**Background**
An automation supplier sells ready-built robot stations to machine builders, who wheel them up to lathes, presses and test rigs and sell the whole as one cell. It needs a six-axis collaborative robot arm on a wheeled workstation, for small batches in shops without room for a fence.

**Goals**
- Carry 5 kg at 850 mm from the base axis.
- Turn every joint at 180°/s, through ±360°.
- Return to a taught point within ±0.1 mm.
- Stop on contact with a person. With the power cut, hold the load at full reach, yet let staff free a joint by hand.
- Change the gripper by hand, without a key.
- Offer a work surface 0.8 to 1.0 m high, on which users can clamp fixtures anywhere.
- Lock away the controller (500 × 450 × 300 mm, up to 40 kg), 20 kg of tools and a 3 kg pendant.
- Let the arm come off for service and return to the same place.

**Constraints**
- 1,500 stations a year.
- Works cost of at most €9,000, without controller.
- Arm at most 22 kg; empty station with arm at most 180 kg.
- Floor space at most 1.6 × 1.1 m with doors shut, apart from the arm's sweep.
- 0 to 50 °C; arm to IP54.
- The existing controller gives two 48 V rails, one tripped at 12 A and one fused at 1 A. Its stop button cuts both. A two-wire bus and a 6 m cable are also given. Typical draw is 200 W.
- Tool face to ISO 9409-1-50-4-M6.
- Arm foot to fit customers' existing stands: four M8 bolts on a 132 mm circle, two 8 mm dowels 120 mm apart.

## Design

## What 5 kg does to each joint

I set the links at 425 and 392.25 mm, with 94.65 mm more to the tool axis when the tool points down. The tool axis then lies 912 mm out from the shoulder, beyond the 850 asked.

- Shoulder: 5 × 9.81 × 0.912 = 45 N m from the load. The arm's own weight brings it to an estimated 106 N m.
- Elbow: 5 × 9.81 × 0.487 = 24 N m, about 40 with the links.
- Wrist 1: 5 × 9.81 × 0.125 = 6 N m, about 8 with the outer wrists.

±0.1 mm at 912 mm is 0.11 mrad, so lost motion in the gears matters more than strength.

## Six joints from two sizes

| Choice | Taken | Rejected, and why |
|---|---|---|
| Joint sizes | Two: 116 mm for base, shoulder and elbow, 75 mm for the wrists | A third size for the elbow saves mass but adds a die, a reducer and a board; the cost aim rules it out |
| Reducer | Strain wave | Planetary: 3 arcmin of backlash is 0.8 mm at the tool |
| Wires | Through hollow joints | Outside hose: snags people and fixtures |
| Housing | Cast | Milled from solid: most of the block becomes chips, 9,000 times a year |
| Frame | Slotted aluminium profile | Welded steel: needs a machined top and separate clamping rails |

## Motor and gear against the load

The reducer's toothed ring is the output, so a 100:1 set gives 101:1. At 180°/s the motor turns at 30 × 101 = 3,030 rpm; the windings are made for 3,500 and 3,700.

| | Large | Small |
|---|---|---|
| Worst steady load | 106 N m | 8 N m |
| Continuous rating | 115 N m | 11 N m |
| Peak | 150 N m | 28 N m |

The large motor gives 1.9 × 101 × 0.63 = 121 N m. Its reducer allows a mean of 140 N m and 369 N m in a stop.

The shaft runs in two bearings. The front one sits in an adapter plate whose spigot enters the reducer's own 88 mm pilot, which keeps the wave generator true. A magnetic ring on the output side reads 19 bits: 2π × 912 / 524,288 = 0.011 mm at the tool. An optical disc reads the motor. Motor current and the two encoders together sense contact, which saves six torque sensors.

## A brake that lets go before the gear breaks

A bought friction brake would have to hold the whole torque by spring force, with a coil to match. Instead, a six-armed star is squeezed between friction washers on the motor shaft, and a small pin rises into its path. Slip torque is 400 N × 2 faces × 18 mm × 0.1 to 0.2 = 1.4 to 2.9 N m, or 145 to 291 N m at the joint: above 106, below 369. The base bearing, though, allows an estimated 258 N m of tilt. Each large brake is therefore measured in its finished joint, and its spring or washers are changed until it slips there at 145 to 230 N m, a tenth below that estimate. From standstill the pin meets an arm within 60° of motor turn, 0.6° at the joint.

Each solenoid takes 48² / 96 = 24 W at full voltage. Six would use 144 of the 200 W, and 3 A from a 1 A rail. They therefore pull in one after another and hold at quarter duty, 1.5 W each.

## Links that twist together

The output of a large joint is held by ten M4 screws on a 102 mm circle. The heads pass through keyholes, the flange twists 11° and the screws are tightened without coming out. Only the upper arm's two ends have plain holes. At 3 N m each clamps about 3.75 kN, so friction carries 10 × 3,750 × 0.15 × 0.051 = 287 N m against the 150 N m peak, and against the 230 N m at which a brake slips at the latest.

The upper arm is an 86 × 4 mm tube. At 106 N m its stress is only 6 MPa, at the bored ends; it is sized for stiffness and bends by under 0.5 mrad. The forearm is 75 × 3 mm. Both are bonded to their end pieces, with dowels as back-up.

## How the pieces are made

| Pieces | Material | Process | What it asks of the shape |
|---|---|---|---|
| Housings, elbow casting | A356, T6 | Gravity die, sand core | 1.2 mm stock on machined faces |
| Lids | PC-ABS | Injection moulding | 4° draft, 2.2 mm wall |
| Flanges, adapter and sensor plates, base, mount rings | 6061-T6 | Turning, milling | Round blanks, most holes along the axis |
| Arm tubes | 6061-T6 | Sawn drawn tube | Bored ends |
| Motor shafts | 42CrMo4 | Turning, grinding | Seats ground in one set-up |
| Brake stars | Spring steel | Laser | Flat |
| Frame, table planks | 6063-T6 | Extrusion, sawing | Constant section |
| Panels, drawer tray | DC01 | Laser, bending | One thickness per piece: 1.5 mm, floor and flap 2 mm |

High-pressure die casting would be cheaper per housing, but it cannot use a sand core, and its trapped gas blisters in T6 treatment.

Reducers, frameless motors, bearings, encoders, solenoids, castors, slides and locks are bought.

## Gripper change by half a turn

A lever turns a cam bolt that wedges the tool plate against the changer body. The cam's 0.3 mm throw, 60° short of its crest, gives a lever of 0.26 mm; friction of 0.1 on its 3.65 mm radius gives 0.37 mm, so it stays shut. A ball detent backs it up. The plate repeats the holes, the recess and the 63 mm spigot of the ISO face, so that grippers centred on the spigot fit it too.

## A table that carries a moving arm

The station is 1,260 × 855 mm and 900 mm high. Slots 45 mm apart run along the top from end rail to end rail. The arm's pedestal stands midway between two bearers 225 mm apart, bolted to slots of two planks.

With the castors trailing inward, the wheels stand 346 mm from the centre line. The cabinet resists tipping with 120 × 9.81 × 0.346 = 407 N m, against the shoulder's 150 N m peak, or up to 230 when its brake stops it. Sideways forces from fast moves act 1.08 m above the floor and come on top, so rocking in an emergency stop has to be tested. Feet screwed down outside the wheels must widen the stance while the arm runs; how far has to be worked out, within 1.1 m.

Fully loaded, the station weighs about 226 kg. On a rough floor two diagonal castors may carry it all, 226 / 2 = 113 kg each, so they are rated at 120 kg; 80 kg ones would do only on a flat floor. As the arm stands off centre and the feet add weight, the worst castor's share has still to be worked out, and may call for a stronger type.

The cupboard opening is 1,080 × 440 mm, so the controller goes in whole. Three ribs stiffen the floor under it. Vents in floor and rear panel let air through.

## Wires and power

The 48 V supply uses three 0.5 mm² cores each way. At 12 A it loses 12 × 2 × 6 × 0.0175 / 1.5 = 1.7 V. Brakes, gate drive and logic hang on the 1 A rail, which no braking motor can feed, so the stop button always lets the pins rise.

Wires twist inside each joint's cable tube. One turn lengthens the outer strands by about 1%. Bushes in the boards keep that twist off the plugs.

## Order of building and service

1. Build each joint: motor and gear from the output side, then brake, encoders and board from the lid side. Measure where each large brake slips.
2. Build the lower frame, posts and panels, then hang the doors from the front, fit drawer and shelf from the open top, and close it with the upper rails and the planks.
3. Bolt down pedestal and base, then couple the arm outward, plugging in each joint.
4. Close the lids, fit the changer and push the release rods into the pedestal's head.

For service, three or four screws open a lid onto the drive board.

## Check against the brief

| Target | Verdict |
|---|---|
| 5 kg at 850 mm | Not yet shown: the shoulder's 106 N m is an estimate only 8% under its continuous 115. The links must be weighed and the motor's heat measured at 50 °C. The changer uses about 0.3 kg of the 5 |
| 180°/s | Met by motor speed: 3,030 rpm needed, 3,500 available. Missed when lifting 5 kg at full reach: 106 × 3.14 / 0.63 = 528 W before motor losses, about 620 W with 15% lost in motor and bridge, and the supply trips at 48 × 12 = 576 W. Firmware slows the shoulder there to 120°/s, where it draws 528 × 120 / 180 + 92 = 444 W, as the motor's heat stays the same, and leaves 132 W for the cable and the other joints; can the buyer live with that? |
| ±360° | Missed at the elbow, where links meet about 160° from straight; the table also limits the shoulder. The controller stops the elbow at 140°, which leaves 392 × (sin 40° − sin 20°) = 118 mm for a hand, and the shoulder where the upper arm lies level, with 123 mm between elbow joint and table. Forearm and tool still reach the table, as they must to work on it; there only the stop on contact guards a hand. Will that range do for the buyer? |
| ±0.1 mm | To be tested |
| Stop on contact | Not shown: at full reach and 180°/s the tool runs at 3.14 × 0.912 = 2.9 m/s, too fast for the contact limits of ISO/TS 15066. How far firmware must slow the arm near people has to be worked out, then tested |
| Hold without power | Met by calculation: 145 against 106 N m |
| Free by hand | Met: taking a lid off would be too slow for someone pinned, so each has a sealing plug over the brake plunger. That lies 11 to 20 mm deep, too far for a finger. Two rods lie in opposite sides of the pedestal's head, held by rubber grips, as a folded arm may cover one; either pushes the pin down while a helper holds the arm |
| Gripper change without key | Met if each gripper has its own tool plate; the station brings one on the arm and a second packed in the drawer |
| Surface 0.8 to 1.0 m, clamping | Met: 0.9 m, slots every 45 mm. The end rails close the slots, so users need nuts that swing in from above |
| Storage | Met: floor 400 N, at which one rib with its strip of floor would see 400 × 765 / 4 / 1,570 = 49 MPa, against 140 for DC01; shelf 30 N. The drawer's own 5 kg or so comes on top of 20 kg of tools, too much for 20 kg slides, so they are rated at 30 kg |
| Arm off and back in place | Missed by up to 2 × 0.03 / 120 × 912 = 0.46 mm at full reach: the two dowels have 0.03 mm of play over 120 mm. The foot must be turned against them the same way each time it is bolted. Until the base gets tighter dowel holes, points taught more finely must be checked again |
| Arm 22 kg | Met by estimate: 18.4 kg |
| Station 180 kg | Met by estimate: 142 kg budgeted, up to 158 kg adding up the pieces |
| 1.6 × 1.1 m | Met: 1.38 × 0.98 m with brake pedals turned out; the feet still to come may widen the 0.98 to 1.1 m at most |
| 0 to 50 °C, IP54 | To be tested |
| Controller, 200 W | Rails and cable met, the 1 A rail with 0.35 + 0.5 = 0.85 A while a brake pulls in; draw to be tested |
| Tool face, arm foot | Met at the arm itself: M6 on 50 mm, holes for M8 on 132 mm, dowels 120 mm apart; and the changer's plate repeats the tool face |
| €9,000, 1,500 a year | Not costed; two joint sizes, castings and standard profile serve both, but quotes and working hours for that number have to be gathered |

Weak spots still open:

- The pedestal's head has its own three locking screws, but the arm's four bolts pass through it into the column. The arm comes off by those bolts, not by a quick release.
- Solenoid forces are calculated only and must be measured with hot coils, and firmware must time pull-in and hold.
- At full reach the shoulder reducer works above its 87 N m life rating; constant use there cuts its life to (87/106)³ = 55%, so the buyer must say how much of the work lies there.
- A shoulder brake may put 230 N m of tilt on the base bearing. The 258 allowed is an estimate and needs testing; if it proves less, the brakes must slip earlier.
- Wrist 1 reaches its continuous limit when the load's centre lies roughly 75 mm beyond the tool face. Its reducer is at its life rating, 7.8 N m, with the load at the face itself. For loads further out the wrist needs a stronger motor and reducer.

The model below doesn't have the feet yet. It also leaves out the second tool plate, a copy of the first. Its release waits for the feet and the tighter dowel holes, for the open sums, tests and quotes, and for the buyer's word on the shoulder's speed, its work at full reach and the joints' range.

design.py (build123d, millimetres) builds the pieces and their assembly, and ends with product, the parts list, where each made piece names the folder of its shop programs. Part 1 of 4:

FILE: design.py
"""Six-axis collaborative arm, 5 kg at 850 mm, on a wheeled workstation of aluminium profile."""

from collections import defaultdict
from math import cos, dist, radians, sin, sqrt, tan

from build123d import *


# ---------------------------------------------------------------- arm

SHOULDER_HEIGHT, UPPER_ARM, FOREARM = 89.2, 425, 392.25
WRIST_OFFSET, TOOL_OFFSET = 109.15, 82.3
RATIO = 101
SWING, FOREARM_RISE, TOOL_TURN = -12, 11, -155

PITCH = {2: 0.4, 3: 0.5, 4: 0.7, 5: 0.8, 6: 1, 8: 1.25, 10: 1.5, 12: 1.75}
CLEAR = {2: 2.4, 3: 3.4, 4: 4.5, 5: 5.5, 6: 6.6, 8: 9, 10: 11, 12: 13}
SINK = {5: 9, 6: 11}  # counterbores
STOCK = 1.2  # on the machined faces of castings
EDGE_BREAK = 0.3  # on the cut edges that a hand meets
PILOT_PLAY = 0.08  # H8/f7 in the couplings
SWELL = 0.4  # a housing's barrel stands proud of its port
REBATE, SLIDE_RING, SLIDE_SLIT, BAND, BAND_WIDTH = 1.2, 0.8, 0.7, 1.2, 5  # the slide ring and the black flat ring over it
LID_GAP, LID_WALL, LID_DRAFT = 0.8, 2.2, 4
LID_PLUG, ROD_D, ROD = 6, 5, 42  # hole over the brake's plunger; the rod that releases it
ROD_GRIP, ROD_HOLE = (4.6, 8.4, 14), (8, 34)  # its rubber sleeve: free bore, diameter and length; the hole that keeps both
GASKET, GASKET_ROOM, GASKET_WIDTH = 3, 2.15, 3.5  # foam, squeezed by a third in the lid's rebate; the room is along the axis
PLATE, BOARD = 3.5, 1.6  # sensor plate and circuit boards
PILLARS = {"Short pillar": 6, "Middle pillar": 12, "Long pillar": 15, "Tall pillar": 16}
PLATE_SCREWS, PLATE_DOWELS, PLATE_DOWEL, PLATE_DOWEL_SEAT = (68, 205, 338), (10, 160), 2, 4  # angles; size and depth
READER, READER_WIDTH, READER_EAR, ENCODER_GAP, SET_SCREW = 4, 10, 2, 0.5, 3
DISC_HUB, DISC_SCREW, RING_HUB, RING_SCREW = 4, 1.5, 4.5, 3  # heights of the encoders' hubs and of their set screws
TUBE_BEARING, TUBE_FLANGE = 4, 0.8  # width and flange of the bearing on the cable tube
BRAKE_STROKE, SOLENOID_NOSE, PLUNGER_OFFSET = 2.5, 8, 2  # the plunger presses the brake pin outside the star's path
PIN_SPRING_D, PIN_SPRING_WIRE, PIN_SPRING = 4, 0.3, 6.5  # and its length with the brake released
HEAT_BLOCK, HEAT_BLOCK_Y, HEAT_SCREWS, HEAT_THREAD, HEAT_PAD = (40, 10, 9.5), 31, [(-14, 0), (14, 0)], 6, 2
LINK_SOCKETS, SOCKET_PEGS = {"J1": (-39, 6, 270), "J2": (12, -35, 0)}, [(2.16, 4.32), (9.86, 4.32)]  # Micro-Fit 2 x 5 on a large board
PRELOAD = 0.4  # a free wave washer stands so much higher than its gap
ADAPTER_SPIGOT = 1.5
LEAD_NOTCH, LOCK_NOTCH, LOCK_SCREW = 7.5, 3.2, 16  # way out for the motor leads; seat and length of the alignment screw


def polar(r, angle):
    return r * cos(radians(angle)), r * sin(radians(angle))


class Module:
    """A joint module of one size. z runs from the output face toward the lid; the side port faces +x."""

    def __init__(self, **sizes):
        vars(self).update(sizes)
        self.r = self.d / 2
        self.inner_r = self.r + SWELL - self.wall
        self.rebate_end = self.mouth + 2.5
        self.slide_bore, self.slide_width = self.d - 2 * REBATE + 0.2, self.rebate_end - REBATE - 0.3
        self.stack_z = self.seat + 1 + self.winding
        self.stack_top = self.stack_z + self.stack
        self.winding_top = self.stack_top + self.winding
        self.rear_wall = self.winding_top + 1.5
        self.rear_lip = self.rear_wall + self.bearing_width
        self.front_bearing = self.seat - 2 - self.bearing_width
        self.front_lip = self.front_bearing - self.wave
        self.clutch_floor = self.rear_lip + 2.5
        self.lower_clip = self.clutch_floor + 0.5
        self.deck = self.lower_clip + self.clip
        self.star_z = self.deck + 0.5
        self.spring_z = self.star_z + self.star + 0.5
        self.upper_clip = self.spring_z + self.spring_room
        self.plate_top = self.deck + self.plate
        self.disc_z = self.plate_top + READER_EAR - ENCODER_GAP - DISC_HUB
        self.ring_z = self.plate_top + READER_EAR + READER
        self.turret_top = self.ring_z - TUBE_FLANGE
        self.board_z = self.plate_top + PILLARS["Middle pillar"]
        self.board_top = self.board_z + BOARD
        self.tube_z, self.tube_top = 1 - self.pilot, self.ring_z + RING_HUB
        self.fixing_r = self.motor_d / 2 + self.wall - 3
        self.brake_at, self.solenoid_at = (polar(self.brake_r + more, self.brake_angle) for more in (0, PLUNGER_OFFSET))
        self.edge_bush = (self.board_flat - 0.35 * self.board_hole, 0)
        self.groove_bore = self.race_d + 0.3
        self.recess = self.spline_z - 0.8 * self.cord
        self.port_face = Plane((self.port, 0, self.out), x_dir=(0, 0, 1), z_dir=(1, 0, 0))


LARGE = Module(
    name="Large", d=116, out=65.35, port=70.5, blend=8,
    rim_height=38, rim_slope=21, crown_height=63, crown_slope=8, crown_edge=12,  # lid, above the port's axis
    pillar_r=45.5, pillar_angles={45: "Tall pillar", 135: "Short pillar", 225: "Short pillar", 315: "Tall pillar"},
    screw=4, coupling_r=51, coupling_angles=(30, 60, 90, 120, 150, 210, 240, 270, 300, 330), flange=4, mouth=9,
    wall=3.5, port_wall=11, rib=10, pilot_d=88, pilot=6, washer_d=9, twist=11, sink_d=7.5, band_bore=114.4,
    size=25, gear_d=110, race_d=88, spline_d=85, teeth_d=63, cam_bore=28, gear_screws=12, gear_r=51, output_r=38.5,
    spline_z=4.5, race_z=14.5, brim_z=35, adapter_z=38, seat=43, cord=1.5, flange_ring=66, adapter_ring=89,
    motor_d=85, gap_d=63, rotor_bore=51, stack=18, winding=5, winding_d=81,
    shaft_d=30, shaft_bore=21.5, bearing_d=42, bearing_width=7, wave=1.5, nose_d=25, seal_d=32, seal_width=4,
    clip=1.5, groove_d=28.6, star=2, friction_d=42, spring=0.7, spring_room=1,
    brake_r=30, brake_angle=150, pin_d=8, bush_d=12, bush=10, plate=9, skirt_bore=76, disc_d=46,
    tube_d=20, tube_bore=17, tube_bearing_d=27, board_r=50, board_flat=38, board_hole=10, brake_notch=165,
    coupling_screw=12, gear_screw=35, output_screw=25, rated=115, peak=150)
SMALL = Module(
    name="Small", d=75, out=47.3, port=47.35, blend=6,
    rim_height=24.5, rim_slope=21, crown_height=56, crown_slope=0, crown_edge=7,
    pillar_r=27.5, pillar_angles={45: "Long pillar", 180: "Long pillar", 315: "Long pillar"},
    screw=3, coupling_r=31.5, coupling_angles=(30, 70, 110, 150, 210, 250, 290, 330), flange=2.5, mouth=6,
    wall=3, port_wall=9, rib=8, pilot_d=52, pilot=5, washer_d=7, twist=16, sink_d=6, band_bore=73.7,
    size=14, gear_d=70, race_d=52, spline_d=50, teeth_d=35.5, cam_bore=16, gear_screws=8, gear_r=32, output_r=22,
    spline_z=3.5, race_z=9.5, brim_z=23.5, adapter_z=26, seat=29, cord=1, flange_ring=37, adapter_ring=54,
    motor_d=50, gap_d=35, rotor_bore=26, stack=8, winding=4, winding_d=46,
    shaft_d=17, shaft_bore=13, bearing_d=26, bearing_width=5, wave=1.2, nose_d=15, seal_d=21, seal_width=3,
    clip=1, groove_d=16.2, star=1.5, friction_d=26, spring=0.4, spring_room=0.6,
    brake_r=21, brake_angle=130, pin_d=6, bush_d=9, bush=8, plate=7.5, skirt_bore=44, disc_d=29,
    tube_d=12, tube_bore=10, tube_bearing_d=18, board_r=31.5, board_flat=25, board_hole=6, brake_notch=155,
    coupling_screw=8, gear_screw=25, output_screw=16, rated=11, peak=28)

BASE_D, BASE_HEIGHT, BASE_SKIRT = 149, SHOULDER_HEIGHT - LARGE.out, 9
BASE_BOLT_R, BASE_HOLE, BASE_POCKET, DOWEL_R, DOWEL = 66, 8.5, 15, 60, 8
GLAND_X, GLAND_HEIGHT, GLAND_POCKET = -62, 10, 24
GLAND_THREAD, GLAND_WAY, BASE_LEDGE, BASE_BORE, EARTH_STUD, EARTH_RING = 10, 9, 5, 62, (0, 37), 0.8
DIAGONALS = (45, 135, 225, 315)

UPPER_TUBE_D, UPPER_TUBE_WALL, ARM_FLANGE, ARM_NECK = 86, 4, 5, 10
FORE_TUBE_D, FORE_TUBE_WALL, FORE_NECK = 75, 3, 11
SPIGOT, LAND, ARM_BORE = 22, 4, 71  # bonded length, centring land and bore of the spigots
LAND_PLAY, GLUE, SKIM = 0.04, 0.4, 0.6  # on the diameter: play of the land, adhesive, and what is bored out of the drawn tubes
UPPER_SEAT, FORE_SEAT = UPPER_TUBE_D - 2 * UPPER_TUBE_WALL + SKIM, FORE_TUBE_D - 2 * FORE_TUBE_WALL + SKIM
ARM_PIN, ARM_PIN_LENGTH, ARM_PIN_ANGLES, PIN_INSET = 4, 8, (0, 180), 7  # solid, flush dowels clock each end of a tube and back up its bond
ELBOW_STEP = LARGE.port + SMALL.out + SMALL.port - WRIST_OFFSET  # coupling face to forearm axis
ELBOW_REACH, ELBOW_WALL = 65, 4.5
ELBOW_ROWS = [  # inner edge (x, z), outer edge (x, z), width
    ((-58, 2), (58, 2), 116), ((-58.2, -3), (56, -14), 115), ((-59, -7), (43, -37), 110), ((-60, -10.5), (19, -62), 101),
    ((-61.5, -13.5), (-11, -81), 91), ((-63.5, -15.8), (-40, -92), 83), ((-67, -17.2), (-67, -95), 78)]
UPPER_TUBE = UPPER_ARM - 2 * (LARGE.port + ARM_NECK)
FORE_TUBE = FOREARM - ELBOW_REACH - SMALL.port - FORE_NECK

TOOL_LENGTH = TOOL_OFFSET - SMALL.out
TOOL_SPIGOT_D, TOOL_RECESS_D, TOOL_STEP, TOOL_BOLT_R, TOOL_DOWEL = 63, 31.5, 6.5, 25, 6  # ISO 9409-1-50-4-M6
SOCKET_Z, TOOL_SEAM, TOOL_SEAM_DEPTH, TOOL_SEAM_FLOOR, TOOL_CHAMFER = -17, -7.75, 0.25, 0.2, 7
TOOL_FLOOR, TOOL_BOARD_R, TOOL_SCREW_R, TOOL_SCREW_ANGLES = -21.5, 25, 21, (75, 180, 315)
TOOL_SUMP, TOOL_THREAD, BOARD_THREAD, DECK_THREAD = 1.5, 8.5, 5.5, 7.5
CHANGER_D, CHANGER, TOOL_PLATE, TIP, TIP_D = 72, 16, 10, 16, 8
LEVER, LEVER_THICK, LEVER_OUT = 52, 4, 39  # reach, thickness, and distance from the axis
CHANGER_BORE, CHANGER_SOCKET, CHANGER_GRIP = 26, 14, 9
DRIVE_PIN_ANGLE, DRIVE_PIN_SEAT, DRIVE_SLOT = 270, 8, 4.5  # the dowel that carries the tool plate's torque
CAM_HEADING, CAM_OFFSET, CAM_DROP = 225, 14.5, 8.5  # where the cam bolt lies
CAM_JOURNAL, CAM_COLLAR, CAM_SEAT, CAM_TAIL, CAM_TAIL_D, CAM_THREAD = 8, 11, 29.5, 26, 7, 8
CAM_D, CAM_LENGTH, CAM_THROW, CAM_LEAD, CAM_FLANK = 7.3, 20, 0.3, 105, 45  # shut, the cam is 60 degrees short of its crest
CAM_CUTAWAY, CAM_FLAT, DETENT_AT, DETENT_WIDTH, DETENT_RISE = 1.3, 3.3, 13.5, 6, 1  # flats, from the bolt's axis; the detent's place
DETENT_SEAT_D, DETENT_SEAT, DETENT_THREAD = 8, 12.7, 16.7  # its spot face, how far behind its nose that lies, and the thread
SPRING_PIN, SPRING_PIN_LENGTH = 3, 10  # the cam bolt's cross pin
LEVER_FLAT, LEVER_SWING, LEVER_RESERVE = 2.5, 180, 30  # the reserve takes up scatter and wear
CAM_BITE = 0.04  # the groove's flank stands so far into the shut cam, which takes up the play of bolt and spigot

MOUNT_X, MOUNT_Y = -292.5, 22.5
MOUNT_FOOT, MOUNT_COLUMN, MOUNT_HEAD = 12, 62, 20
MOUNT_FOOT_D, MOUNT_D, MOUNT_HEAD_D, MOUNT_GRID, MOUNT_EAR = 174, 160, 166, 135, 12
MOUNT_LOCKS, MOUNT_LOCK_DROP = (65, 185, 305), 11
MOUNT_BORE, MOUNT_SPIGOT, MOUNT_SCREW_R, COLUMN_THREAD, BASE_THREAD, DOWEL_SEAT = 110, 22, 70, 16, 18, 10
MOUNT_SPIGOT_D, MOUNT_LOCK_SCREW, CONE_POINT, SEAT_RISE, SEAT_PILOT = MOUNT_BORE - 0.05, 35, 3, 0.3, (4, 6)
MOUNT_WALL = (MOUNT_D - MOUNT_BORE) / 2
WASHER = 1.6  # ISO 7089 M8
FERRITES = [(-455, 108, 170), (-525, 112, 160)]  # x, y and heading on the table
CABLE_D, CABLE_HOLE, CABLE_HOLE_D = 7.2, (-565, 247.5), 24
PLUG_AT, PLUG_D, PLUG_LENGTH = (-490, 267.5), 19.5, 60  # it passes the table's grommet
CLIP_R, CLIP_INSET = FORE_TUBE_D / 2 - FORE_TUBE_WALL - 4.5, SPIGOT + 12  # where the forearm's wires are clipped
ARM_BUNDLE, WRIST_BUNDLE = 5.4, 3.2  # across the wires from board to board

# ---------------------------------------------------------------- workstation: 45 series profile, slot 10

GRID = 45
LENGTH, WIDTH, HEIGHT = 28 * GRID, 19 * GRID, 900
CASTOR_HEIGHT, CASTOR_WHEEL, CASTOR_TREAD, CASTOR_TRAIL, CASTOR_HEADING = 115, 80, 30, 36, 100
CASTOR_PLATE, CASTOR_PLATE_LEG, CASTOR_PLATE_SCREW = 10, 165, 140
UNDERSIDE = CASTOR_HEIGHT + CASTOR_PLATE
POST = RAIL = 2 * GRID
CAP, CAP_SCREWS = 5, [(62, 28), (28, 62)]
POST_THREAD, CAP_THREAD, DOOR_THREAD, CASE_THREAD, RELIEF = 30, 14, 18, 12, 1
SLOT, SLOT_LIP, SLOT_DEPTH, PROFILE_WALL = 10, 4.5, 13, 2.2
PANEL, PANEL_PLAY, GROOVE, GROOVE_DEPTH, GROOVE_BACK = 1.5, 0.5, 2, 6, 4
RAIL_SLOT = 55  # inner slot, from a rail's exposed edge
BAY_X, BAY_Y = LENGTH / 2 - POST, WIDTH / 2 - POST
SILL, LINTEL = UNDERSIDE + RAIL, HEIGHT - RAIL
MIDDLE_TOP, DIVIDER_X = 700, -52.5
PLANK, PLANK_LENGTH, PLANK_PLAY = 25, LENGTH - 2 * GRID - 1, 0.2
BEARER, BEARER_X = 60, (-405, -180, 405)
BRACKET, BRACKET_HOLE, CORNER_HEIGHT, CORNER_LEG, CORNER_HOLE, BAR_PITCH = 4, 22, 58, 75, 45, 30
FLOOR, FLOOR_INSET, FLOOR_SCREW_Y = 2, 8, 250
RIB, RIB_HEIGHT, RIB_FLANGE, RIB_LENGTH, RIB_X = 40, 22, 15, WIDTH - 2 * GRID - 6, (-300, 0, 300)  # hats under the floor
REAR_VENTS = [(-150, 200), (150, 200)]  # middles of the two fields
VENT, VENT_PITCH, VENTS, MAINS_HOLE, MAINS_HOLE_D = (240, 8), 20, 6, (400, -220), 60
PLANK_SINK = 5.5  # the plank screws' heads lie below the slots' floors
GAP, HINGE_GAP = 3, 6
DOOR_FRAME, DOOR_THICK = 40, 20
DOOR_BACK = 4.5  # wall that takes the bolt's threads
DOOR_CORE = (DOOR_FRAME / 2, DOOR_THICK / 2)
DOOR_WIDTH, DOOR_HEIGHT = BAY_X - HINGE_GAP - GAP, MIDDLE_TOP - GRID - SILL - 2 * GAP
HINGE, HINGE_D, HINGE_OUT, HINGE_LEAF, HINGE_INSET = 48, 10, 5.5, 2.9, 24
LOCK_X, LOCK_CASE, LOCK_CASE_SCREW = 23, (-20, 45, 72, 30), 26  # the case: left, right, height, depth
LOCK_D, LOCK_HOLE, LOCK_CAM, LOCKS = 19, 19.25, 33, {"Short": 30, "Long": 55}
KEY_EYE, KEY_RING, KEY_WIRE = 22, 20, 1.2
DOOR_SWING, FLAP_SWING, HINGE_LUG = 193.2, 90, 8  # a door swings round until it lies on its post
BOLT, BOLT_WIDTH, BOLT_SHEET, BOLT_D, BOLT_THROW = 50, 22, 0.8, 6, 12  # barrel bolt inside the left door
BOLT_RISE, BOLT_SCREWS = BOLT_SHEET + 0.1 + BOLT_D / 2, [(x, y) for x in (-4.4, -45.6) for y in (-7.5, 7.5)]
DRAWER_X, DRAWER_BAY = (DIVIDER_X - GRID / 2 - BAY_X) / 2, DIVIDER_X - GRID / 2 + BAY_X
DRAWER_Z, DRAWER_FRONT, DRAWER_LOCK = 777, (60, 12), (185, 7)
HANDLE, HANDLE_SCREW, HANDLE_Z, HANDLE_FOOT = 290, 120, 14, 8
FILLER, FILLER_WIDTH, FILLER_SCREW = 43, DRAWER_BAY - 2, 140
TRAY_WIDTH, TRAY_DEPTH, TRAY_HEIGHT, TRAY_LIP, TRAY_BACK = 430, 550, 50, 300, 418
SLIDE, SLIDE_THICK, SLIDE_TRAVEL, SLIDE_HOLES, STRAP, STRAP_WIDTH = 500, 10, 350, (70, 450), 4, 88
FLAP_X, FLAP_WIDTH = (DIVIDER_X + GRID / 2 + BAY_X) / 2, BAY_X - DIVIDER_X - GRID / 2 - 2 * GAP
FLAP, FLAP_HEIGHT, FLAP_NOTCH, FLAP_HINGE_X, FLAP_LOCK, FLAP_SCREW = 2, LINTEL - MIDDLE_TOP - 4 - GAP, (30, 60), 150, 82, 20
FLAP_PULL = (46, 36, 12)
PULL_LIP, PULL_REBATE = 3, 9  # room for a fingertip behind each end
SHELF_HALF, SHELF_FRONT, SHELF_BACK, SHELF_SIDE, SHELF_FLANGE = FLAP_WIDTH / 2 + 2, 38, 368, 108, 30  # the pendant's bay
SHELF_TAB, SHELF_TAB_X, SHELF_EAR = 24, 215, 12
CATCH_X, CATCH_SCREW = 70, 52


# ---------------------------------------------------------------- features

UP = (Align.CENTER, Align.CENTER, Align.MIN)
DOWN = (Align.CENTER, Align.CENTER, Align.MAX)
CENTRE = [(0, 0)]


def circle_of(r, angles):
    return [polar(r, a) for a in angles]


def gear_angles(j):
    return [(k + 0.5) * 360 / j.gear_screws for k in range(j.gear_screws)]


def slanted(z, slope):
    """A plane through the axis at z that rises toward +x."""
    return Plane((0, 0, z), x_dir=(cos(radians(slope)), 0, sin(radians(slope))), z_dir=(-sin(radians(slope)), 0, cos(radians(slope))))


def radial(r, angle, z):
    """A plane that faces away from the axis."""
    return Plane((*polar(r, angle), z), x_dir=(0, 0, 1), z_dir=(*polar(1, angle), 0))


def bored(face, points, d, depth):
    """Holes from a plane, or down from a height; a negative depth goes the other way."""
    plane = face if isinstance(face, Plane) else Plane.XY.offset(face)
    with Locations(*[plane.location * Pos(*p) for p in points]):
        Cylinder(d / 2, abs(depth), align=DOWN if depth > 0 else UP, mode=Mode.SUBTRACT)


def tapped(face, points, m, depth):
    """Blind threads, with the tap drill two pitches deeper."""
    bored(face, points, m, depth)
    bored(face, points, m - PITCH[m], depth + 2 * PITCH[m] * (1 if depth > 0 else -1))


def stepped(z, *steps):
    """Points (r, z) of a stepped outline that starts at z; each step is a diameter and where it ends."""
    points = []
    for d, end in steps:
        points += [(d / 2, z), (d / 2, end)]
        z = end
    return points


def outline(outside, inside, edge=0.3, sharp=()):
    """The half section of a turned piece, its square outer corners chamfered except at the heights in sharp."""
    corners, points = outside + inside[::-1], []
    for a, b, c in zip(corners[-1:] + corners, corners, corners[1:] + corners[:1]):
        turn = ((b[0] - a[0]) * (c[1] - b[1]) - (b[1] - a[1]) * (c[0] - b[0])) / dist(a, b) / dist(b, c)
        if edge and turn > 0.99 and b[0] > 0 and b[1] not in sharp and min(dist(a, b), dist(b, c)) > 1.5 * edge:
            points += [tuple(q + (p - q) * edge / dist(end, b) for p, q in zip(end, b)) for end in (a, c)]
        else:
            points.append(b)
    return points


def half_section(points):
    with BuildSketch(Plane.XZ) as section:
        with BuildLine():
            Polyline(*points, close=True)
        make_face()
    return section.sketch


def solid_steps(z, *steps):
    return half_section([(0, z), *stepped(z, *steps), (0, steps[-1][1])])


def spokes(z, r, angles, width, length=40):
    """Round-ended slots that run outward from centres on a circle."""
    with BuildSketch(Plane.XY.offset(z)) as slots:
        with Locations(*[Rot(0, 0, a) * Pos(r + length / 2, 0) for a in angles]):
            SlotCenterToCenter(length, width)
    return slots.sketch


def ring_outline(bore, d, height, edge=0.3):
    return outline(stepped(0, (d, height)), stepped(0, (bore, height)), edge)


def make_ring(bore, d, height, edge=0):
    with BuildPart() as ring:
        revolve(half_section(ring_outline(bore, d, height, edge)), Axis.Z)
    return ring.part


# ---------------------------------------------------------------- keyhole coupling

def coupling_depth(j):
    return j.coupling_screw - j.flange + 0.5


def lock_face(j):
    """The spot face of a coupling's alignment screw."""
    return radial(j.r - 0.5, 0, -j.pilot / 2 - 0.5)


def coupling_socket(j, face):
    """The receiving side: pilot bore, threads, and the alignment screw's hole."""
    bored(face, CENTRE, j.pilot_d, j.pilot + 1)
    with Locations(face):
        Cone(j.pilot_d / 2, j.pilot_d / 2 + 0.3, 0.3, align=DOWN, mode=Mode.SUBTRACT)
    tapped(face, circle_of(j.coupling_r, j.coupling_angles), j.screw, coupling_depth(j))
    spot = Plane(face.location * lock_face(j).location)
    bored(spot, CENTRE, 8, -10)
    bored(spot, CENTRE, 3, j.r - j.pilot_d / 2)


def keyholes(j):
    with BuildSketch() as holes:
        for a in j.coupling_angles:
            SlotArc(Edge.make_circle(j.coupling_r, start_angle=a, end_angle=a + j.twist), CLEAR[j.screw])
            with Locations(polar(j.coupling_r, a + j.twist)):
                Circle(j.washer_d / 2 + 0.25)
    return holes.sketch


def lock_notch(j):
    return spokes(-j.pilot, j.r - 0.5 - LOCK_SCREW, [0], LOCK_NOTCH, 8)


def flange_steps(j):
    return (j.pilot_d - PILOT_PLAY, 0), (j.d, REBATE), (j.d - 2 * REBATE, j.flange)


# ---------------------------------------------------------------- joint module, made pieces

def rim_plane(j, lift=0):
    return slanted(j.out + j.rim_height + lift, j.rim_slope)


def housing_skin(j, more=STOCK):
    """The outside of the casting: a barrel and its side port, blended."""
    with BuildPart() as skin:
        Cylinder(j.r + SWELL, 6 * j.out, rotation=(0, 0, 180))
        with BuildSketch(j.port_face.offset(-j.port)):
            Circle(j.r)
        extrude(amount=j.port + more)
        fillet(skin.edges().filter_by(GeomType.BSPLINE), j.blend)
        split(bisect_by=Plane.XY.offset(j.mouth - more))
        split(bisect_by=rim_plane(j, more), keep=Keep.BOTTOM)
    return skin.part


def housing_room(j):
    """What the sand core leaves: the room for gear and motor, and the wire way round the motor barrel to port and lid."""
    bulkhead, less = j.seat + j.port_wall, 2 * STOCK
    with BuildPart() as metal:
        with BuildSketch() as deck:
            Circle(j.motor_d / 2 + j.wall)
            add(spokes(0, j.motor_d / 2 - j.rib / 2, j.pillar_angles, j.rib))
            fillet([v for v in deck.vertices() if abs(dist((v.X, v.Y), (0, 0)) - j.motor_d / 2 - j.wall) < 0.01 and abs(v.Y) > 0.01], 2)
        extrude(amount=j.deck + STOCK)
        Cylinder(j.d, bulkhead, align=UP)
        fillet(metal.faces().filter_by(Plane.XY).sort_by(Axis.Z)[1].inner_wires()[0].edges(), 1.5)
        Cylinder(j.r + 1, j.deck + STOCK, align=UP, mode=Mode.INTERSECT)
    with BuildPart() as room:
        revolve(solid_steps(bulkhead, (2 * j.inner_r, j.out + j.r + 12)), Axis.Z)
        fillet(room.faces().sort_by(Axis.Z)[0].edges(), 1.5)
        with BuildSketch(j.port_face.offset(-j.port)):
            Ellipse(j.pilot_d / 2 + 0.5, j.inner_r - 1)
        extrude(amount=j.port - j.port_wall)
        with Locations(j.port_face.offset(10)):
            Cylinder(j.pilot_d / 2 - STOCK, j.port_wall + 12, align=DOWN)
        add(metal.part, mode=Mode.SUBTRACT)
        revolve(solid_steps(j.mouth - 10, (j.gear_d - less, j.seat - STOCK), (j.motor_d - 2 - less, j.rear_wall - STOCK),
                            (j.bearing_d - 3 - less, j.deck + 5)), Axis.Z)
    return room.part


def housing_bores(j):
    """Diameter and end of each bore from the mouth inward: gear, stator, end windings, rear bearing, its lip."""
    return (j.gear_d, j.seat), (j.motor_d + 0.05, j.stack_top), (j.motor_d - 2, j.rear_wall), (j.bearing_d, j.rear_lip), (j.bearing_d - 3, j.clutch_floor + 0.5)


def gear_thread_depth(j):
    return j.race_z + j.gear_screw - j.seat + 1.6 * PITCH[j.screw]


def lead_notch(j):
    return spokes(j.winding_top, j.winding_d / 2 - 1, [90], LEAD_NOTCH, 6)


def make_housing(j):
    with BuildPart() as housing:
        add(housing_skin(j))
        add(housing_room(j), mode=Mode.SUBTRACT)
        split(bisect_by=Plane.XY.offset(j.mouth))
        split(bisect_by=rim_plane(j), keep=Keep.BOTTOM)
        split(bisect_by=j.port_face, keep=Keep.BOTTOM)
        revolve(solid_steps(0, *housing_bores(j)), Axis.Z, mode=Mode.SUBTRACT)
        for d, z in ((j.gear_d, j.mouth), (j.motor_d + 0.05, j.seat), (j.bearing_d, j.rear_wall)):
            with Locations((0, 0, z)):
                Cone(d / 2 + 0.3, d / 2, 0.3, align=UP, mode=Mode.SUBTRACT)
        add(make_ring(j.d - 2 * REBATE, j.d + 3, j.rebate_end), mode=Mode.SUBTRACT)
        bored(j.deck, CENTRE, 2 * j.inner_r - 2, -2)
        tapped(j.seat, circle_of(j.gear_r, gear_angles(j)), j.screw, -gear_thread_depth(j))
        bored(j.deck, CENTRE, j.friction_d + 2, j.deck - j.clutch_floor)
        tapped(j.deck, circle_of(j.fixing_r, PLATE_SCREWS), 3, DECK_THREAD)
        bored(j.deck, circle_of(j.fixing_r, PLATE_DOWELS), PLATE_DOWEL, PLATE_DOWEL_SEAT)
        bored(j.deck, [j.brake_at], j.bush_d, j.bush)
        extrude(lead_notch(j), j.deck - j.winding_top, mode=Mode.SUBTRACT)
        coupling_socket(j, j.port_face)
    return housing.part


def lid_dome(j, inset=0):
    """A drafted cup, set off the axis so that it is centred where the slanted rim cuts it."""
    lean, reach = tan(radians(LID_DRAFT)), 60
    with BuildPart() as dome:
        with Locations((j.r * lean * tan(radians(j.rim_slope)), 0, j.out + j.rim_height)):
            Cone(j.r - inset + reach * lean, j.r - inset - reach * lean, 2 * reach, rotation=(0, 0, 90))
        split(bisect_by=slanted(j.out + j.crown_height - inset, j.crown_slope), keep=Keep.BOTTOM)
        fillet(dome.faces().filter_by(GeomType.PLANE).sort_by(Axis.Z)[-1].edges(), j.crown_edge - inset)
    return dome.part


def lid_seats(j):
    """Angle of each lid screw, and the top of the pillar under it."""
    return [(angle, j.board_top + PILLARS[pillar]) for angle, pillar in j.pillar_angles.items()]


def plug_seat(j):
    """On the lid's crown, over the brake's plunger."""
    x, y = j.solenoid_at
    return Plane(slanted(j.out + j.crown_height, j.crown_slope).location * Pos(x / cos(radians(j.crown_slope)), y))


def lid_notch(j, angle, z, width):
    with BuildPart() as notch:
        loft([spokes(z, j.pillar_r, [angle], width, 20), spokes(z + 25, j.pillar_r, [angle], width + 1.8, 20)], ruled=True)
    return notch.part


def lid_skin(j):
    with BuildPart() as bead:
        with Locations((0, 0, j.out + j.rim_height)):
            Cone(j.r + 1.8, j.r + 0.8, 60, rotation=(0, 0, 90))
        split(bisect_by=rim_plane(j, LID_GAP + 3), keep=Keep.BOTTOM)
    with BuildPart() as skin:
        if j is SMALL:  # raised pad on the deep side
            with BuildSketch(Plane.YZ):
                with Locations((0, j.out)):
                    Trapezoid(26, 38, 87, align=(Align.CENTER, Align.MIN))
            extrude(amount=-j.d)
            add(lid_dome(j, -0.6), mode=Mode.INTERSECT)
        add(lid_dome(j))
        add(bead.part)
        for angle, z in lid_seats(j):
            add(lid_notch(j, angle, z + LID_WALL, 6.6), mode=Mode.SUBTRACT)
    return skin.part


def lid_room(j):
    with BuildPart() as room:
        add(lid_dome(j, 0.3))  # rebate for the gasket
        split(bisect_by=rim_plane(j, GASKET_ROOM), keep=Keep.BOTTOM)
        add(lid_dome(j, LID_WALL))
        for angle, z in lid_seats(j):
            add(lid_notch(j, angle, z, 10), mode=Mode.SUBTRACT)
            with Locations((*polar(j.pillar_r, angle), z - 1)):
                Cylinder(CLEAR[3] / 2, LID_WALL + 1, align=UP)
    return room.part


def make_lid(j):
    with BuildPart() as lid:
        add(lid_skin(j))
        add(lid_room(j), mode=Mode.SUBTRACT)
        split(bisect_by=rim_plane(j, LID_GAP), keep=Keep.TOP)
        seat = plug_seat(j).origin
        bored(seat.Z + 1, [(seat.X, seat.Y)], LID_PLUG, 2 * LID_WALL)  # along the mould's draw and the plunger
    return lid.part


def make_lid_gasket(j):
    """Self-adhesive closed-cell EPDM foam, drawn at its free thickness."""
    with BuildPart() as gasket:
        with BuildSketch():
            for r, mode in ((j.r - 0.6, Mode.ADD), (j.r - 0.6 - GASKET_WIDTH, Mode.SUBTRACT)):
                Ellipse(r / cos(radians(j.rim_slope)), r, mode=mode)
        extrude(amount=GASKET)
    return gasket.part


def output_flange_outline(j):
    collar = j.spline_z + 2
    return outline(stepped(-j.pilot, *flange_steps(j), (j.spline_d + 4, collar)),
                   stepped(-j.pilot, (j.tube_bore, j.tube_z), (j.tube_d + 0.03, j.recess - j.seal_width), (j.seal_d, j.recess),
                           (j.flange_ring + 2 * j.cord, j.spline_z), (j.spline_d, collar)))


def output_screw_seat(j):
    return j.screw - j.pilot


def make_output_flange(j):
    screws = circle_of(j.output_r, gear_angles(j))
    with BuildPart() as flange:
        revolve(half_section(output_flange_outline(j)), Axis.Z)
        extrude(keyholes(j), j.flange, mode=Mode.SUBTRACT)
        extrude(lock_notch(j), j.pilot - 1, mode=Mode.SUBTRACT)
        bored(j.spline_z, screws, CLEAR[j.screw], 20)
        bored(output_screw_seat(j), screws, j.sink_d, 10)
    return flange.part


def cable_tube_outline(j):
    return ring_outline(j.tube_bore, j.tube_d - 0.01, j.tube_top - j.tube_z)


def make_cable_tube(j):
    with BuildPart() as tube:
        revolve(half_section(cable_tube_outline(j)), Axis.Z)
    return tube.part


def adapter_outline(j):
    """Its spigot centres the front bearing, and so the wave generator, in the reducer's own pilot; the rim runs clear."""
    nose = j.front_lip - 1.5
    return outline(stepped(nose, (j.bearing_d + 5, j.adapter_z - ADAPTER_SPIGOT), (j.race_d - 0.01, j.adapter_z), (j.gear_d - 0.2, j.seat)),
                   stepped(nose, (j.bearing_d - 4, j.front_lip), (j.bearing_d, j.seat)))


def make_adapter_plate(j):
    with BuildPart() as plate:
        revolve(half_section(adapter_outline(j)), Axis.Z)
        with Locations((0, 0, j.adapter_z)):  # the O-ring's groove
            add(make_ring(j.groove_bore, j.adapter_ring + 2 * j.cord, 0.8 * j.cord), mode=Mode.SUBTRACT)
        bored(j.seat, circle_of(j.gear_r, gear_angles(j)), CLEAR[j.screw], 10)
    return plate.part


def clip_grooves(j):
    return j.lower_clip, j.lower_clip + j.clip + 0.1, j.upper_clip - 0.1, j.upper_clip + j.clip


def shaft_outline(j):
    nose, end, seat, shoulder = j.recess - j.seal_width + 0.5, j.disc_z + DISC_HUB, j.shaft_d + 0.005, j.shaft_d + 2.5  # seats k5
    grooves = clip_grooves(j)
    outside = [*stepped(nose, (j.nose_d, j.spline_z - 0.5)), *stepped(j.spline_z + 0.5, (j.cam_bore + 0.03, j.race_z)),
               *stepped(j.race_z + 2, (seat, j.front_bearing + j.bearing_width), (shoulder, j.stack_z - 2), (j.rotor_bore + 3, j.stack_z),
                        (j.rotor_bore - 0.03, j.stack_top), (shoulder, j.rear_wall), *zip((seat, j.groove_d, seat, j.groove_d), grooves),
                        (seat, j.disc_z), (j.nose_d - 0.01, end))]
    return outline(outside, stepped(nose, (j.shaft_bore, end)), sharp=grooves)


def make_motor_shaft(j):
    with BuildPart() as shaft:
        revolve(half_section(shaft_outline(j)), Axis.Z)
    return shaft.part


def make_brake_star(j):
    """The arms reach the middle of the brake pin, which so meets their flanks squarely."""
    root = j.friction_d / 2 + 1
    with BuildPart() as star:
        with BuildSketch() as shape:
            with PolarLocations(0, 3, start_angle=30, angular_range=180):
                RectangleRounded(2 * j.brake_r, 5, 0.5)
            Circle(root)
            fillet([v for v in shape.vertices() if abs(dist((v.X, v.Y), (0, 0)) - root) < 0.01 and abs(v.Y) > 0.01], 1.5)
            Circle(j.shaft_d / 2 + 0.15, mode=Mode.SUBTRACT)
        extrude(amount=j.star)
    return star.part


def brake_pin_outline(j):
    """A cup over its spring, with a vent; z = 0 is the floor of its hole, and it is drawn released."""
    return outline(stepped(0.5, (j.pin_d - 0.03, j.bush)), stepped(0.5, (PIN_SPRING_D + 0.3, PIN_SPRING), (1.5, j.bush)), 0.2, sharp=(PIN_SPRING,))


def make_brake_pin(j):
    with BuildPart() as pin:
        revolve(half_section(brake_pin_outline(j)), Axis.Z)
    return pin.part


def reader_screws(j):
    return [(x, -j.disc_d / 2 - 8.5) for x in (-8, 8)]


def reader_seat(j, play=0):
    """The slot in the sensor plate's turret that locates the reader."""
    return spokes(j.plate_top, (j.tube_bearing_d + READER_WIDTH) / 2 + 1.5, [270], READER_WIDTH - play, 20)


def rim_notch(j, angle, depth, width, z=0):
    """A way for wires at the rim of the sensor plate or the board."""
    with BuildSketch(Plane.XY.offset(z)) as notch:
        with Locations(Rot(0, 0, angle) * Pos(j.board_r, 0)):
            RectangleRounded(2 * depth, width, 0.3 * width)
    return notch.sketch


def plate_notch(j):
    return rim_notch(j, 90, j.board_r - j.skirt_bore / 2 - 2, 11, j.deck)


def sensor_plate_outline(j):
    """A hat over the brake; its turret holds the bearing that centres the cable tube and the absolute ring."""
    return outline(stepped(j.deck, (2 * j.board_r, j.plate_top), (j.disc_d + 4.5, j.turret_top)),
                   stepped(j.deck, (j.skirt_bore, j.plate_top - PLATE), (j.disc_d + 1.5, j.ring_z - TUBE_BEARING), (j.tube_bearing_d, j.turret_top)))


HEAT_HOLES = [(x, HEAT_BLOCK_Y) for x, _ in HEAT_SCREWS]


def make_sensor_plate(j):
    with BuildPart() as plate:
        revolve(half_section(sensor_plate_outline(j)), Axis.Z)
        extrude(reader_seat(j), j.plate, mode=Mode.SUBTRACT)
        extrude(plate_notch(j), j.plate, mode=Mode.SUBTRACT)
        bored(j.plate_top, circle_of(j.fixing_r, PLATE_SCREWS), CLEAR[3], j.plate)
        bored(j.plate_top, circle_of(j.fixing_r, PLATE_DOWELS), PLATE_DOWEL + 0.02, j.plate)
        bored(j.plate_top, circle_of(j.pillar_r, j.pillar_angles), 3, j.plate)
        bored(j.plate_top, [j.solenoid_at], SOLENOID_NOSE, j.plate)
        bored(j.plate_top, reader_screws(j), 2, j.plate)
        if j is LARGE:
            bored(j.plate_top, HEAT_HOLES, CLEAR[3], j.plate)
    return plate.part


def make_heat_block():
    """Leads the heat of a large joint's power stage to the sensor plate and the housing."""
    with BuildPart() as block:
        Box(*HEAT_BLOCK, align=UP)
        tapped(0, HEAT_SCREWS, 3, -HEAT_THREAD)
    return block.part


def make_heat_pad():
    with BuildPart() as pad:
        Box(*HEAT_BLOCK[:2], HEAT_PAD, align=UP)
    return pad.part


def make_drive_board(j):
    with BuildPart() as board:
        Cylinder(j.board_r, BOARD, align=UP)
        split(bisect_by=Plane.YZ.offset(j.board_flat), keep=Keep.BOTTOM)
        for notch in ((90, j.board_r / 8, 11), (270, j.board_r / 8, 9), (j.brake_notch, 3, 4)):
            extrude(rim_notch(j, *notch), BOARD, mode=Mode.SUBTRACT)
        bored(BOARD, [(0, 0), j.edge_bush], j.board_hole, BOARD)
        bored(BOARD, circle_of(j.pillar_r, j.pillar_angles), CLEAR[3], BOARD)
        bored(BOARD, [j.solenoid_at], 4.5, BOARD)  # the brake is released by hand from above
        for x, y, angle in LINK_SOCKETS.values() if j is LARGE else ():
            bored(Plane(Location((x, y, BOARD), (0, 0, angle))), SOCKET_PEGS, 3, BOARD)
    return board.part


def make_slide_ring(j):
    """A PTFE band over the screw heads of a coupling; its slit closes as the flat ring draws it down."""
    with BuildPart() as ring:
        add(make_ring(j.slide_bore, j.slide_bore + 2 * SLIDE_RING, j.slide_width))
        Box(j.d, SLIDE_SLIT, 40, align=(Align.MIN, Align.CENTER, Align.CENTER), mode=Mode.SUBTRACT)
    return ring.part


def make_flat_ring(j):
    """Drawn at its free size: it is stretched over the slide ring, which it holds shut."""
    return make_ring(j.band_bore, j.band_bore + 2 * BAND, BAND_WIDTH)


# ---------------------------------------------------------------- joint module, bought units

def raceway(j, play):
    """The square path of the crossed rollers."""
    r, z, half = j.race_d / 2 + play, (j.race_z + j.brim_z) / 2 + 1, j.screw - 0.5
    return [(r, z - half), (r + half, z), (r, z + half)]


def make_gear_outer_ring(j):
    r = j.race_d / 2
    inside = [(r + 2.5, j.race_z), (r + 2.5, j.race_z + 3), (r + 0.1, j.race_z + 3), *raceway(j, 0.1), (r + 0.1, j.brim_z)]
    with BuildPart() as ring:
        revolve(half_section(outline(stepped(j.race_z, (j.gear_d - 0.02, j.brim_z)), inside)), Axis.Z)
        bored(j.brim_z, circle_of(j.gear_r, gear_angles(j)), CLEAR[j.screw], 30)
    return ring.part


def make_gear_inner_ring(j):
    top = j.brim_z - 1
    outside = [(j.race_d / 2, j.race_z), *raceway(j, 0), (j.race_d / 2, top)]
    with BuildPart() as ring:
        revolve(half_section(outline(outside, stepped(j.race_z, (j.teeth_d + 2, top)))), Axis.Z)
        bored(j.race_z, circle_of(j.output_r, gear_angles(j)), j.screw, -2.5 * j.screw)
    return ring.part


def make_circular_spline(j):
    with BuildPart() as ring:
        with Locations((0, 0, j.spline_z)):
            add(make_ring(j.teeth_d + 0.2, j.spline_d - 0.03, j.race_z - j.spline_z, 0.3))
        bored(j.race_z, circle_of(j.output_r, gear_angles(j)), CLEAR[j.screw], 20)
    return ring.part


def make_flexspline(j):
    """Hat type: a thin toothed sleeve, a diaphragm and a thick brim, whose bore is the pilot."""
    r, brim, lip = j.teeth_d / 2, j.race_d / 2, j.spline_z + 0.5
    with BuildPart() as hat:
        revolve(half_section([(r - 0.6, lip), (r, lip), (r, j.brim_z), (j.gear_d / 2 - 0.1, j.brim_z), (j.gear_d / 2 - 0.1, j.adapter_z),
                              (brim, j.adapter_z), (brim, j.brim_z + 0.6), (r - 0.6, j.brim_z + 0.6)]), Axis.Z)
        bored(j.adapter_z, circle_of(j.gear_r, gear_angles(j)), CLEAR[j.screw], 5)
    return hat.part


def make_wave_generator(j):
    """The cam with its flexible ball bearing."""
    low = j.spline_z + 0.5
    with BuildPart() as cam:
        with Locations((0, 0, low)):
            add(make_ring(j.cam_bore, j.teeth_d - 1.3, j.race_z - low))
        with Locations((0, 0, low), (0, 0, j.race_z - 1)):
            add(make_ring(0.8 * j.teeth_d, 0.9 * j.teeth_d, 1), mode=Mode.SUBTRACT)
    return cam.part


def make_stator(j):
    """The stack with its potted end windings."""
    low = j.stack_z - j.winding
    with BuildPart() as stator:
        revolve(half_section(outline(stepped(low, (j.winding_d, j.stack_z), (j.motor_d, j.stack_top), (j.winding_d, j.winding_top)),
                                     stepped(low, (j.gap_d + 1, j.stack_z), (j.gap_d, j.stack_top), (j.gap_d + 1, j.winding_top)),
                                     0.8, sharp=(j.stack_z, j.stack_top))), Axis.Z)
    return stator.part


def make_rotor(j):
    return make_ring(j.rotor_bore, j.gap_d - 1.2, j.stack)


def ball_track(bore, width, ball, play):
    r, middle = bore / 2 + ball - 0.05 + play, width / 2
    return [(r, 0), (r, middle - ball), (r + ball, middle - 0.4 * ball), (r + ball, middle + 0.4 * ball), (r, middle + ball), (r, width)]


def make_bearing_inner(bore, width, ball=1.5):
    """With its row of balls."""
    with BuildPart() as ring:
        revolve(half_section(outline(ball_track(bore, width, ball, 0), stepped(0, (bore, width)), ball / 5)), Axis.Z)
    return ring.part


def make_bearing_outer(j):
    with BuildPart() as ring:
        revolve(half_section(outline(stepped(0, (j.bearing_d, j.bearing_width)), ball_track(j.shaft_d, j.bearing_width, 1.5, 0.05))), Axis.Z)
    return ring.part


def make_tube_bearing_outer(j):
    outside = stepped(0, (j.tube_bearing_d, TUBE_BEARING - TUBE_FLANGE), (j.tube_bearing_d + 1.5, TUBE_BEARING))
    with BuildPart() as ring:
        revolve(half_section(outline(outside, ball_track(j.tube_d, TUBE_BEARING, 1, 0.05), 0.2)), Axis.Z)
    return ring.part


def make_o_ring(bore, cord):
    with BuildPart() as ring:
        Torus((bore + cord) / 2, cord / 2)
    return ring.part


def make_wave_spring(bore, d, height):
    """Three waves, at their free height."""
    with BuildPart() as spring:
        add(make_ring(bore, d, height))
        for turn, z in ((0, 0.5), (60, -0.5)):
            with BuildSketch(Plane.XY.offset(z)):
                with PolarLocations(0, 3, start_angle=turn):
                    Polygon((1, 0), polar(d, -27), polar(d, 27), align=None)
            extrude(amount=height, mode=Mode.SUBTRACT)
    return spring.part


def make_brake_spring(j):
    """A disc spring, squeezed into the flat part of its curve: 0.2 more or less in the stack changes its force by under a tenth."""
    inner, outer, top = j.shaft_d / 2 + 0.25, j.friction_d / 2, j.spring_room + 0.2
    with BuildPart() as spring:
        revolve(half_section([(inner, top - j.spring), (outer, 0), (outer, j.spring), (inner, top)]), Axis.Z)
    return spring.part


def make_locking_ring(j):
    """DIN 471."""
    r = j.groove_d / 2
    with BuildPart() as clip:
        with BuildSketch():
            with Locations((-0.4, 0)):
                Circle(r + 2 * j.clip)
            with Locations((r + 1.6, -2.6), (r + 1.6, 2.6)):
                Circle(2)
                Circle(0.85, mode=Mode.SUBTRACT)
            Circle(r, mode=Mode.SUBTRACT)
            Rectangle(2 * r, 1.6, align=(Align.MIN, Align.CENTER), mode=Mode.SUBTRACT)
        extrude(amount=j.clip)
    return clip.part


def make_brake_solenoid():
    """Tubular; z = 0 is the face that seats on the sensor plate."""
    with BuildPart() as case:
        revolve(half_section(outline(stepped(-PLATE, (SOLENOID_NOSE, 0), (12, 10)), stepped(-PLATE, (2.5, 1), (6, 9), (2.5, 10)), 0)), Axis.Z)
    return case.part


def make_brake_plunger(j):
    """Drawn switched on: it holds the brake pin down, and takes no side load."""
    with BuildPart() as plunger:
        revolve(solid_steps(-j.plate, (2.4, 1), (5.9, 9 - BRAKE_STROKE), (2.4, 17)), Axis.Z)
    return plunger.part


def hub_screw(bore, z):
    """The set screw of an encoder's hub, on the side where the housing's rim is low."""
    return radial(bore / 2 + SET_SCREW, 180, z)


def make_encoder_disc(j):
    """Optical code disc; z = 0 is the face that stands on the shaft's shoulder."""
    outside = stepped(0, (j.nose_d + 2 * SET_SCREW, DISC_HUB - 1), (j.disc_d, DISC_HUB))
    with BuildPart() as disc:
        revolve(half_section(outline(outside, stepped(0, (j.nose_d, DISC_HUB)), 0)), Axis.Z)
        bored(hub_screw(j.nose_d, DISC_SCREW), CENTRE, 2, SET_SCREW + 1)
    return disc.part


def make_encoder_ring(j):
    """Magnetic absolute ring; z = 0 is the neck that stands on the tube bearing's inner ring."""
    outside = stepped(0, (j.tube_d + 1.8, ENCODER_GAP), (j.disc_d, ENCODER_GAP + 1), (j.tube_d + 2 * SET_SCREW, RING_HUB))
    with BuildPart() as ring:
        revolve(half_section(outline(outside, stepped(0, (j.tube_d, RING_HUB)), 0)), Axis.Z)
        bored(hub_screw(j.tube_d, RING_SCREW), CENTRE, 2, SET_SCREW + 1)
    return ring.part


def make_encoder_reader(j):
    """Its tongue lies between disc and ring, with an optical head below and a magnetic one above."""
    y = reader_screws(j)[0][1]
    with BuildPart() as reader:
        extrude(reader_seat(j, 0.04), READER_EAR + READER)
        split(bisect_by=Plane.XZ.offset(3 - y), keep=Keep.BOTTOM)
        bored(j.plate_top, CENTRE, j.disc_d + 1.5, -READER_EAR)
        with BuildSketch(Plane.XY.offset(j.plate_top)):
            with Locations((0, y)):
                RectangleRounded(22, 6, 2)
        extrude(amount=READER_EAR)
        bored(j.plate_top, reader_screws(j), CLEAR[2], -READER_EAR)
    return reader.part


def make_wire_grommet(j):
    """Squeezed into the end of the cable tube; z = 0 is the face under its head."""
    d = j.tube_bore
    with BuildPart() as bush:
        revolve(half_section(outline(stepped(-5, (d + 0.5, 0), (d + 2, 0.8)), stepped(-5, (d - 1.6, 0.8)))), Axis.Z)
    return bush.part


def make_cable_bush(d, wall, bore, head=1.5):
    """For a hole of diameter d; its barb snaps out behind the wall."""
    outside = [(d / 2 - 0.5, -wall - head), (d / 2 + 0.7, -wall), *stepped(-wall, (d, 0), (d + 2 * head, head))]
    with BuildPart() as bush:
        revolve(half_section(outline(outside, stepped(-wall - head, (bore, head)))), Axis.Z)
    return bush.part


def pillar_thread(length):
    return min(6, length - 1.5)


def make_pillar(length):
    """Male-female hexagon standoff M3."""
    with BuildPart() as pillar:
        with BuildSketch():
            RegularPolygon(2.75, 6, major_radius=False, rotation=30)
        extrude(amount=length)
        Cylinder(1.5, 6, align=DOWN)
        bored(length, CENTRE, 3, pillar_thread(length))
    return pillar.part


# ---------------------------------------------------------------- screws

CAP_HEADS = {2: (3.8, 1.5), 3: (5.5, 2.5), 4: (7, 3), 5: (8.5, 4), 6: (10, 5), 8: (13, 6), 10: (16, 8)}  # ISO 4762: head, key
BUTTON_HEADS = {3: (5.7, 2), 4: (7.6, 2.5), 8: (14, 5)}  # ISO 7380
SUNK_KEYS = {4: 2.5, 5: 3, 8: 5}  # ISO 10642


def shank(m, length):
    return [(0, -length), (0.39 * m, -length), (m / 2, 0.12 * m - length)]


def socket_screw(points, key, depth):
    with BuildPart() as screw:
        revolve(half_section(points), Axis.Z)
        with BuildSketch(Plane.XY.offset(points[-1][1])):
            RegularPolygon(key / 2, 6, major_radius=False)
        extrude(amount=-depth, mode=Mode.SUBTRACT)
    return screw.part


def make_cap_screw(m, length):
    d, key = CAP_HEADS[m]
    return socket_screw([*shank(m, length), (m / 2, 0), (d / 2, 0), (d / 2, 0.9 * m), (0.45 * d, m), (0, m)], key, 0.55 * m)


def make_button_screw(m, length):
    d, key = BUTTON_HEADS[m]
    return socket_screw([*shank(m, length), (m / 2, 0), (d / 2, 0), (d / 2, 0.08 * m), (0.4 * d, 0.35 * m), (0.23 * d, 0.55 * m), (0, 0.55 * m)], key, 0.33 * m)


def make_sunk_screw(m, length):
    return socket_screw([*shank(m, length), (m / 2, -0.62 * m), (1.12 * m, 0), (0, 0)], SUNK_KEYS[m], 0.44 * m)


def make_set_screw():
    """ISO 4026 M2."""
    return socket_screw([*shank(2, SET_SCREW), (1, 0), (0, 0)], 0.9, 1.2)


def countersunk(face, points, m, depth):
    bored(face, points, CLEAR[m], depth)
    with Locations(*[face.location * Pos(*p) for p in points]):
        Cone(m / 2, 1.12 * m, 0.62 * m, align=DOWN, mode=Mode.SUBTRACT)


def make_coupling_screw(j):
    """Hexagon screw with a captive washer; z = 0 is the washer's face."""
    washer = j.screw / 5
    with BuildPart() as screw:
        revolve(half_section([*shank(j.screw, j.coupling_screw - washer), (j.screw / 2, 0), *stepped(0, (j.washer_d, washer)), (0, washer)]), Axis.Z)
        with BuildSketch(Plane.XY.offset(washer)):
            RegularPolygon(CAP_HEADS[j.screw][0] / 2, 6, major_radius=False)
        extrude(amount=0.7 * j.screw)
    return screw.part


def make_mount_locking_screw():
    """M10 socket screw with a 90 degree cone point."""
    (d, key), tip = CAP_HEADS[10], -MOUNT_LOCK_SCREW
    return socket_screw([(0, tip), (5 - CONE_POINT, tip), (5, tip + CONE_POINT), (5, 0), (d / 2, 0), (d / 2, 9), (0.45 * d, 10), (0, 10)], key, 5.5)


def make_catch_nut():
    """ISO 10511 M4."""
    with BuildPart() as nut:
        with BuildSketch():
            RegularPolygon(3.5, 6, major_radius=False)
        extrude(amount=3.2)
        Cylinder(3.2, 5, align=UP)
        bored(5, CENTRE, 4, 5)
    return nut.part

def make_dowel(d, length):
    with BuildPart() as pin:
        Cylinder(d / 2, length, align=UP)
        chamfer(pin.edges().filter_by(GeomType.CIRCLE), 0.5)
    return pin.part


def make_spring_pin():
    """ISO 8752, as it sits in its hole."""
    with BuildPart() as pin:
        Cylinder(SPRING_PIN / 2, SPRING_PIN_LENGTH, align=DOWN)
        chamfer(pin.edges().filter_by(GeomType.CIRCLE), 0.3)
        Hole(0.3 * SPRING_PIN)
        Box(0.36, SPRING_PIN, SPRING_PIN_LENGTH, align=(Align.CENTER, Align.MAX, Align.MAX), mode=Mode.SUBTRACT)
    return pin.part


# ---------------------------------------------------------------- links; z = 0 is the coupling face

def base_outline():
    floor, r = -BASE_HEIGHT, BASE_D / 2
    return outline([(r, floor), (r, floor + BASE_SKIRT + 1), (r - 2.5, floor + 13.5), (LARGE.r + 2, -5), (LARGE.r, -3), (LARGE.r, 0)],
                   stepped(floor, (BASE_BORE, floor + BASE_LEDGE), (LARGE.pilot_d - 2, -LARGE.pilot - 1), (LARGE.pilot_d, 0)), 0.5)


def base_pockets(angles=DIAGONALS):
    return spokes(BASE_SKIRT - BASE_HEIGHT, BASE_BOLT_R, angles, BASE_POCKET, 12)


def gland_pocket():
    with BuildSketch(Plane.XY.offset(-BASE_HEIGHT)) as pocket:
        with Locations((GLAND_X, 0)):
            RectangleRounded(24, GLAND_POCKET + 4, 4.5, align=(Align.MAX, Align.CENTER))
    return pocket.sketch


def dowel_slot():
    return spokes(-BASE_HEIGHT, DOWEL_R - 1, [270], DOWEL + 0.03, 2)


GLAND_FACE = radial(-GLAND_X, 180, GLAND_HEIGHT - BASE_HEIGHT)


def make_base_bracket():
    with BuildPart() as base:
        revolve(half_section(base_outline()), Axis.Z)
        coupling_socket(LARGE, Plane.XY)
        extrude(base_pockets(), BASE_HEIGHT, mode=Mode.SUBTRACT)
        bored(0, circle_of(BASE_BOLT_R, DIAGONALS), BASE_HOLE, BASE_HEIGHT)
        extrude(gland_pocket(), BASE_HEIGHT, mode=Mode.SUBTRACT)
        bored(GLAND_FACE, CENTRE, 12, GLAND_THREAD)
        bored(GLAND_FACE, CENTRE, 10.5, GLAND_THREAD + 3)
        bored(GLAND_FACE, CENTRE, GLAND_WAY, 22)
        bored(-BASE_HEIGHT, [EARTH_STUD], 4, -BASE_LEDGE)
        bored(-BASE_HEIGHT, [(0, DOWEL_R)], DOWEL + 0.03, -DOWEL)
        extrude(dowel_slot(), DOWEL, mode=Mode.SUBTRACT)
    return base.part


def make_cable_gland():
    with BuildPart() as gland:
        revolve(half_section([(0, -8), (6, -8), (6, 14), (4.8, 17), (0, 17)]), Axis.Z)
        for z, height in ((0, 3.5), (6, 8)):
            with BuildSketch(Plane.XY.offset(z)):
                RegularPolygon(7.5, 6, major_radius=False, rotation=30)
            extrude(amount=height)
        Hole(CABLE_D / 2)
    return gland.part


def make_ferrite():
    """Clip-on core in its plastic case, along x."""
    with BuildPart() as core:
        Box(42, 30, 30)
        fillet(core.edges(), 4)
        bored(Plane.YZ.offset(21), CENTRE, CABLE_D + 0.4, 42)
    return core.part


def make_controller_plug():
    """The cable leaves it at z = 0."""
    with BuildPart() as plug:
        revolve(solid_steps(0, (CABLE_D + 5, 12), (17, PLUG_LENGTH)), Axis.Z)
        with BuildSketch(Plane.XY.offset(18)):
            RegularPolygon(PLUG_D / 2, 8, major_radius=False, rotation=22.5)
        extrude(amount=PLUG_LENGTH - 22)
    return plug.part


def make_cable_clip():
    """Its foot follows the forearm tube, whose axis is z."""
    with BuildPart() as clip:
        with Locations((0, CLIP_R + 5, 0)):
            Box(12, 6, 16)
        Cylinder(FORE_TUBE_D / 2 - FORE_TUBE_WALL - 0.02, 16, mode=Mode.INTERSECT)
        with Locations((0, CLIP_R, -4)):
            add(make_ring(WRIST_BUNDLE, WRIST_BUNDLE + 2.4, 8))
    return clip.part


def spigot(seat, z):
    """A land that centres the tube at its shoulder, its lead-in, then room for the adhesive."""
    return *stepped(z, (seat - LAND_PLAY, z + LAND - 1)), *stepped(z + LAND, (seat - GLUE, z + SPIGOT))


def tube_outline(d, wall, seat, length):
    deep = SPIGOT + 1
    return outline(stepped(0, (d, length)), [*stepped(0, (seat, deep)), *stepped(deep + 1, (d - 2 * wall, length - deep - 1)), *stepped(length - deep, (seat, length))])


def pin_faces(d, angles, *heights):
    return [radial(d / 2, a, z) for z in heights for a in angles]


UPPER_PINS = pin_faces(UPPER_TUBE_D, ARM_PIN_ANGLES, PIN_INSET, UPPER_TUBE - PIN_INSET)
UPPER_FLANGE_PINS = pin_faces(UPPER_SEAT - GLUE, ARM_PIN_ANGLES, ARM_NECK + PIN_INSET)
FORE_PINS = pin_faces(FORE_TUBE_D, [0], PIN_INSET, FORE_TUBE - PIN_INSET)
FORE_FLANGE_PIN = radial((FORE_SEAT - GLUE) / 2, 180, FORE_NECK + PIN_INSET)
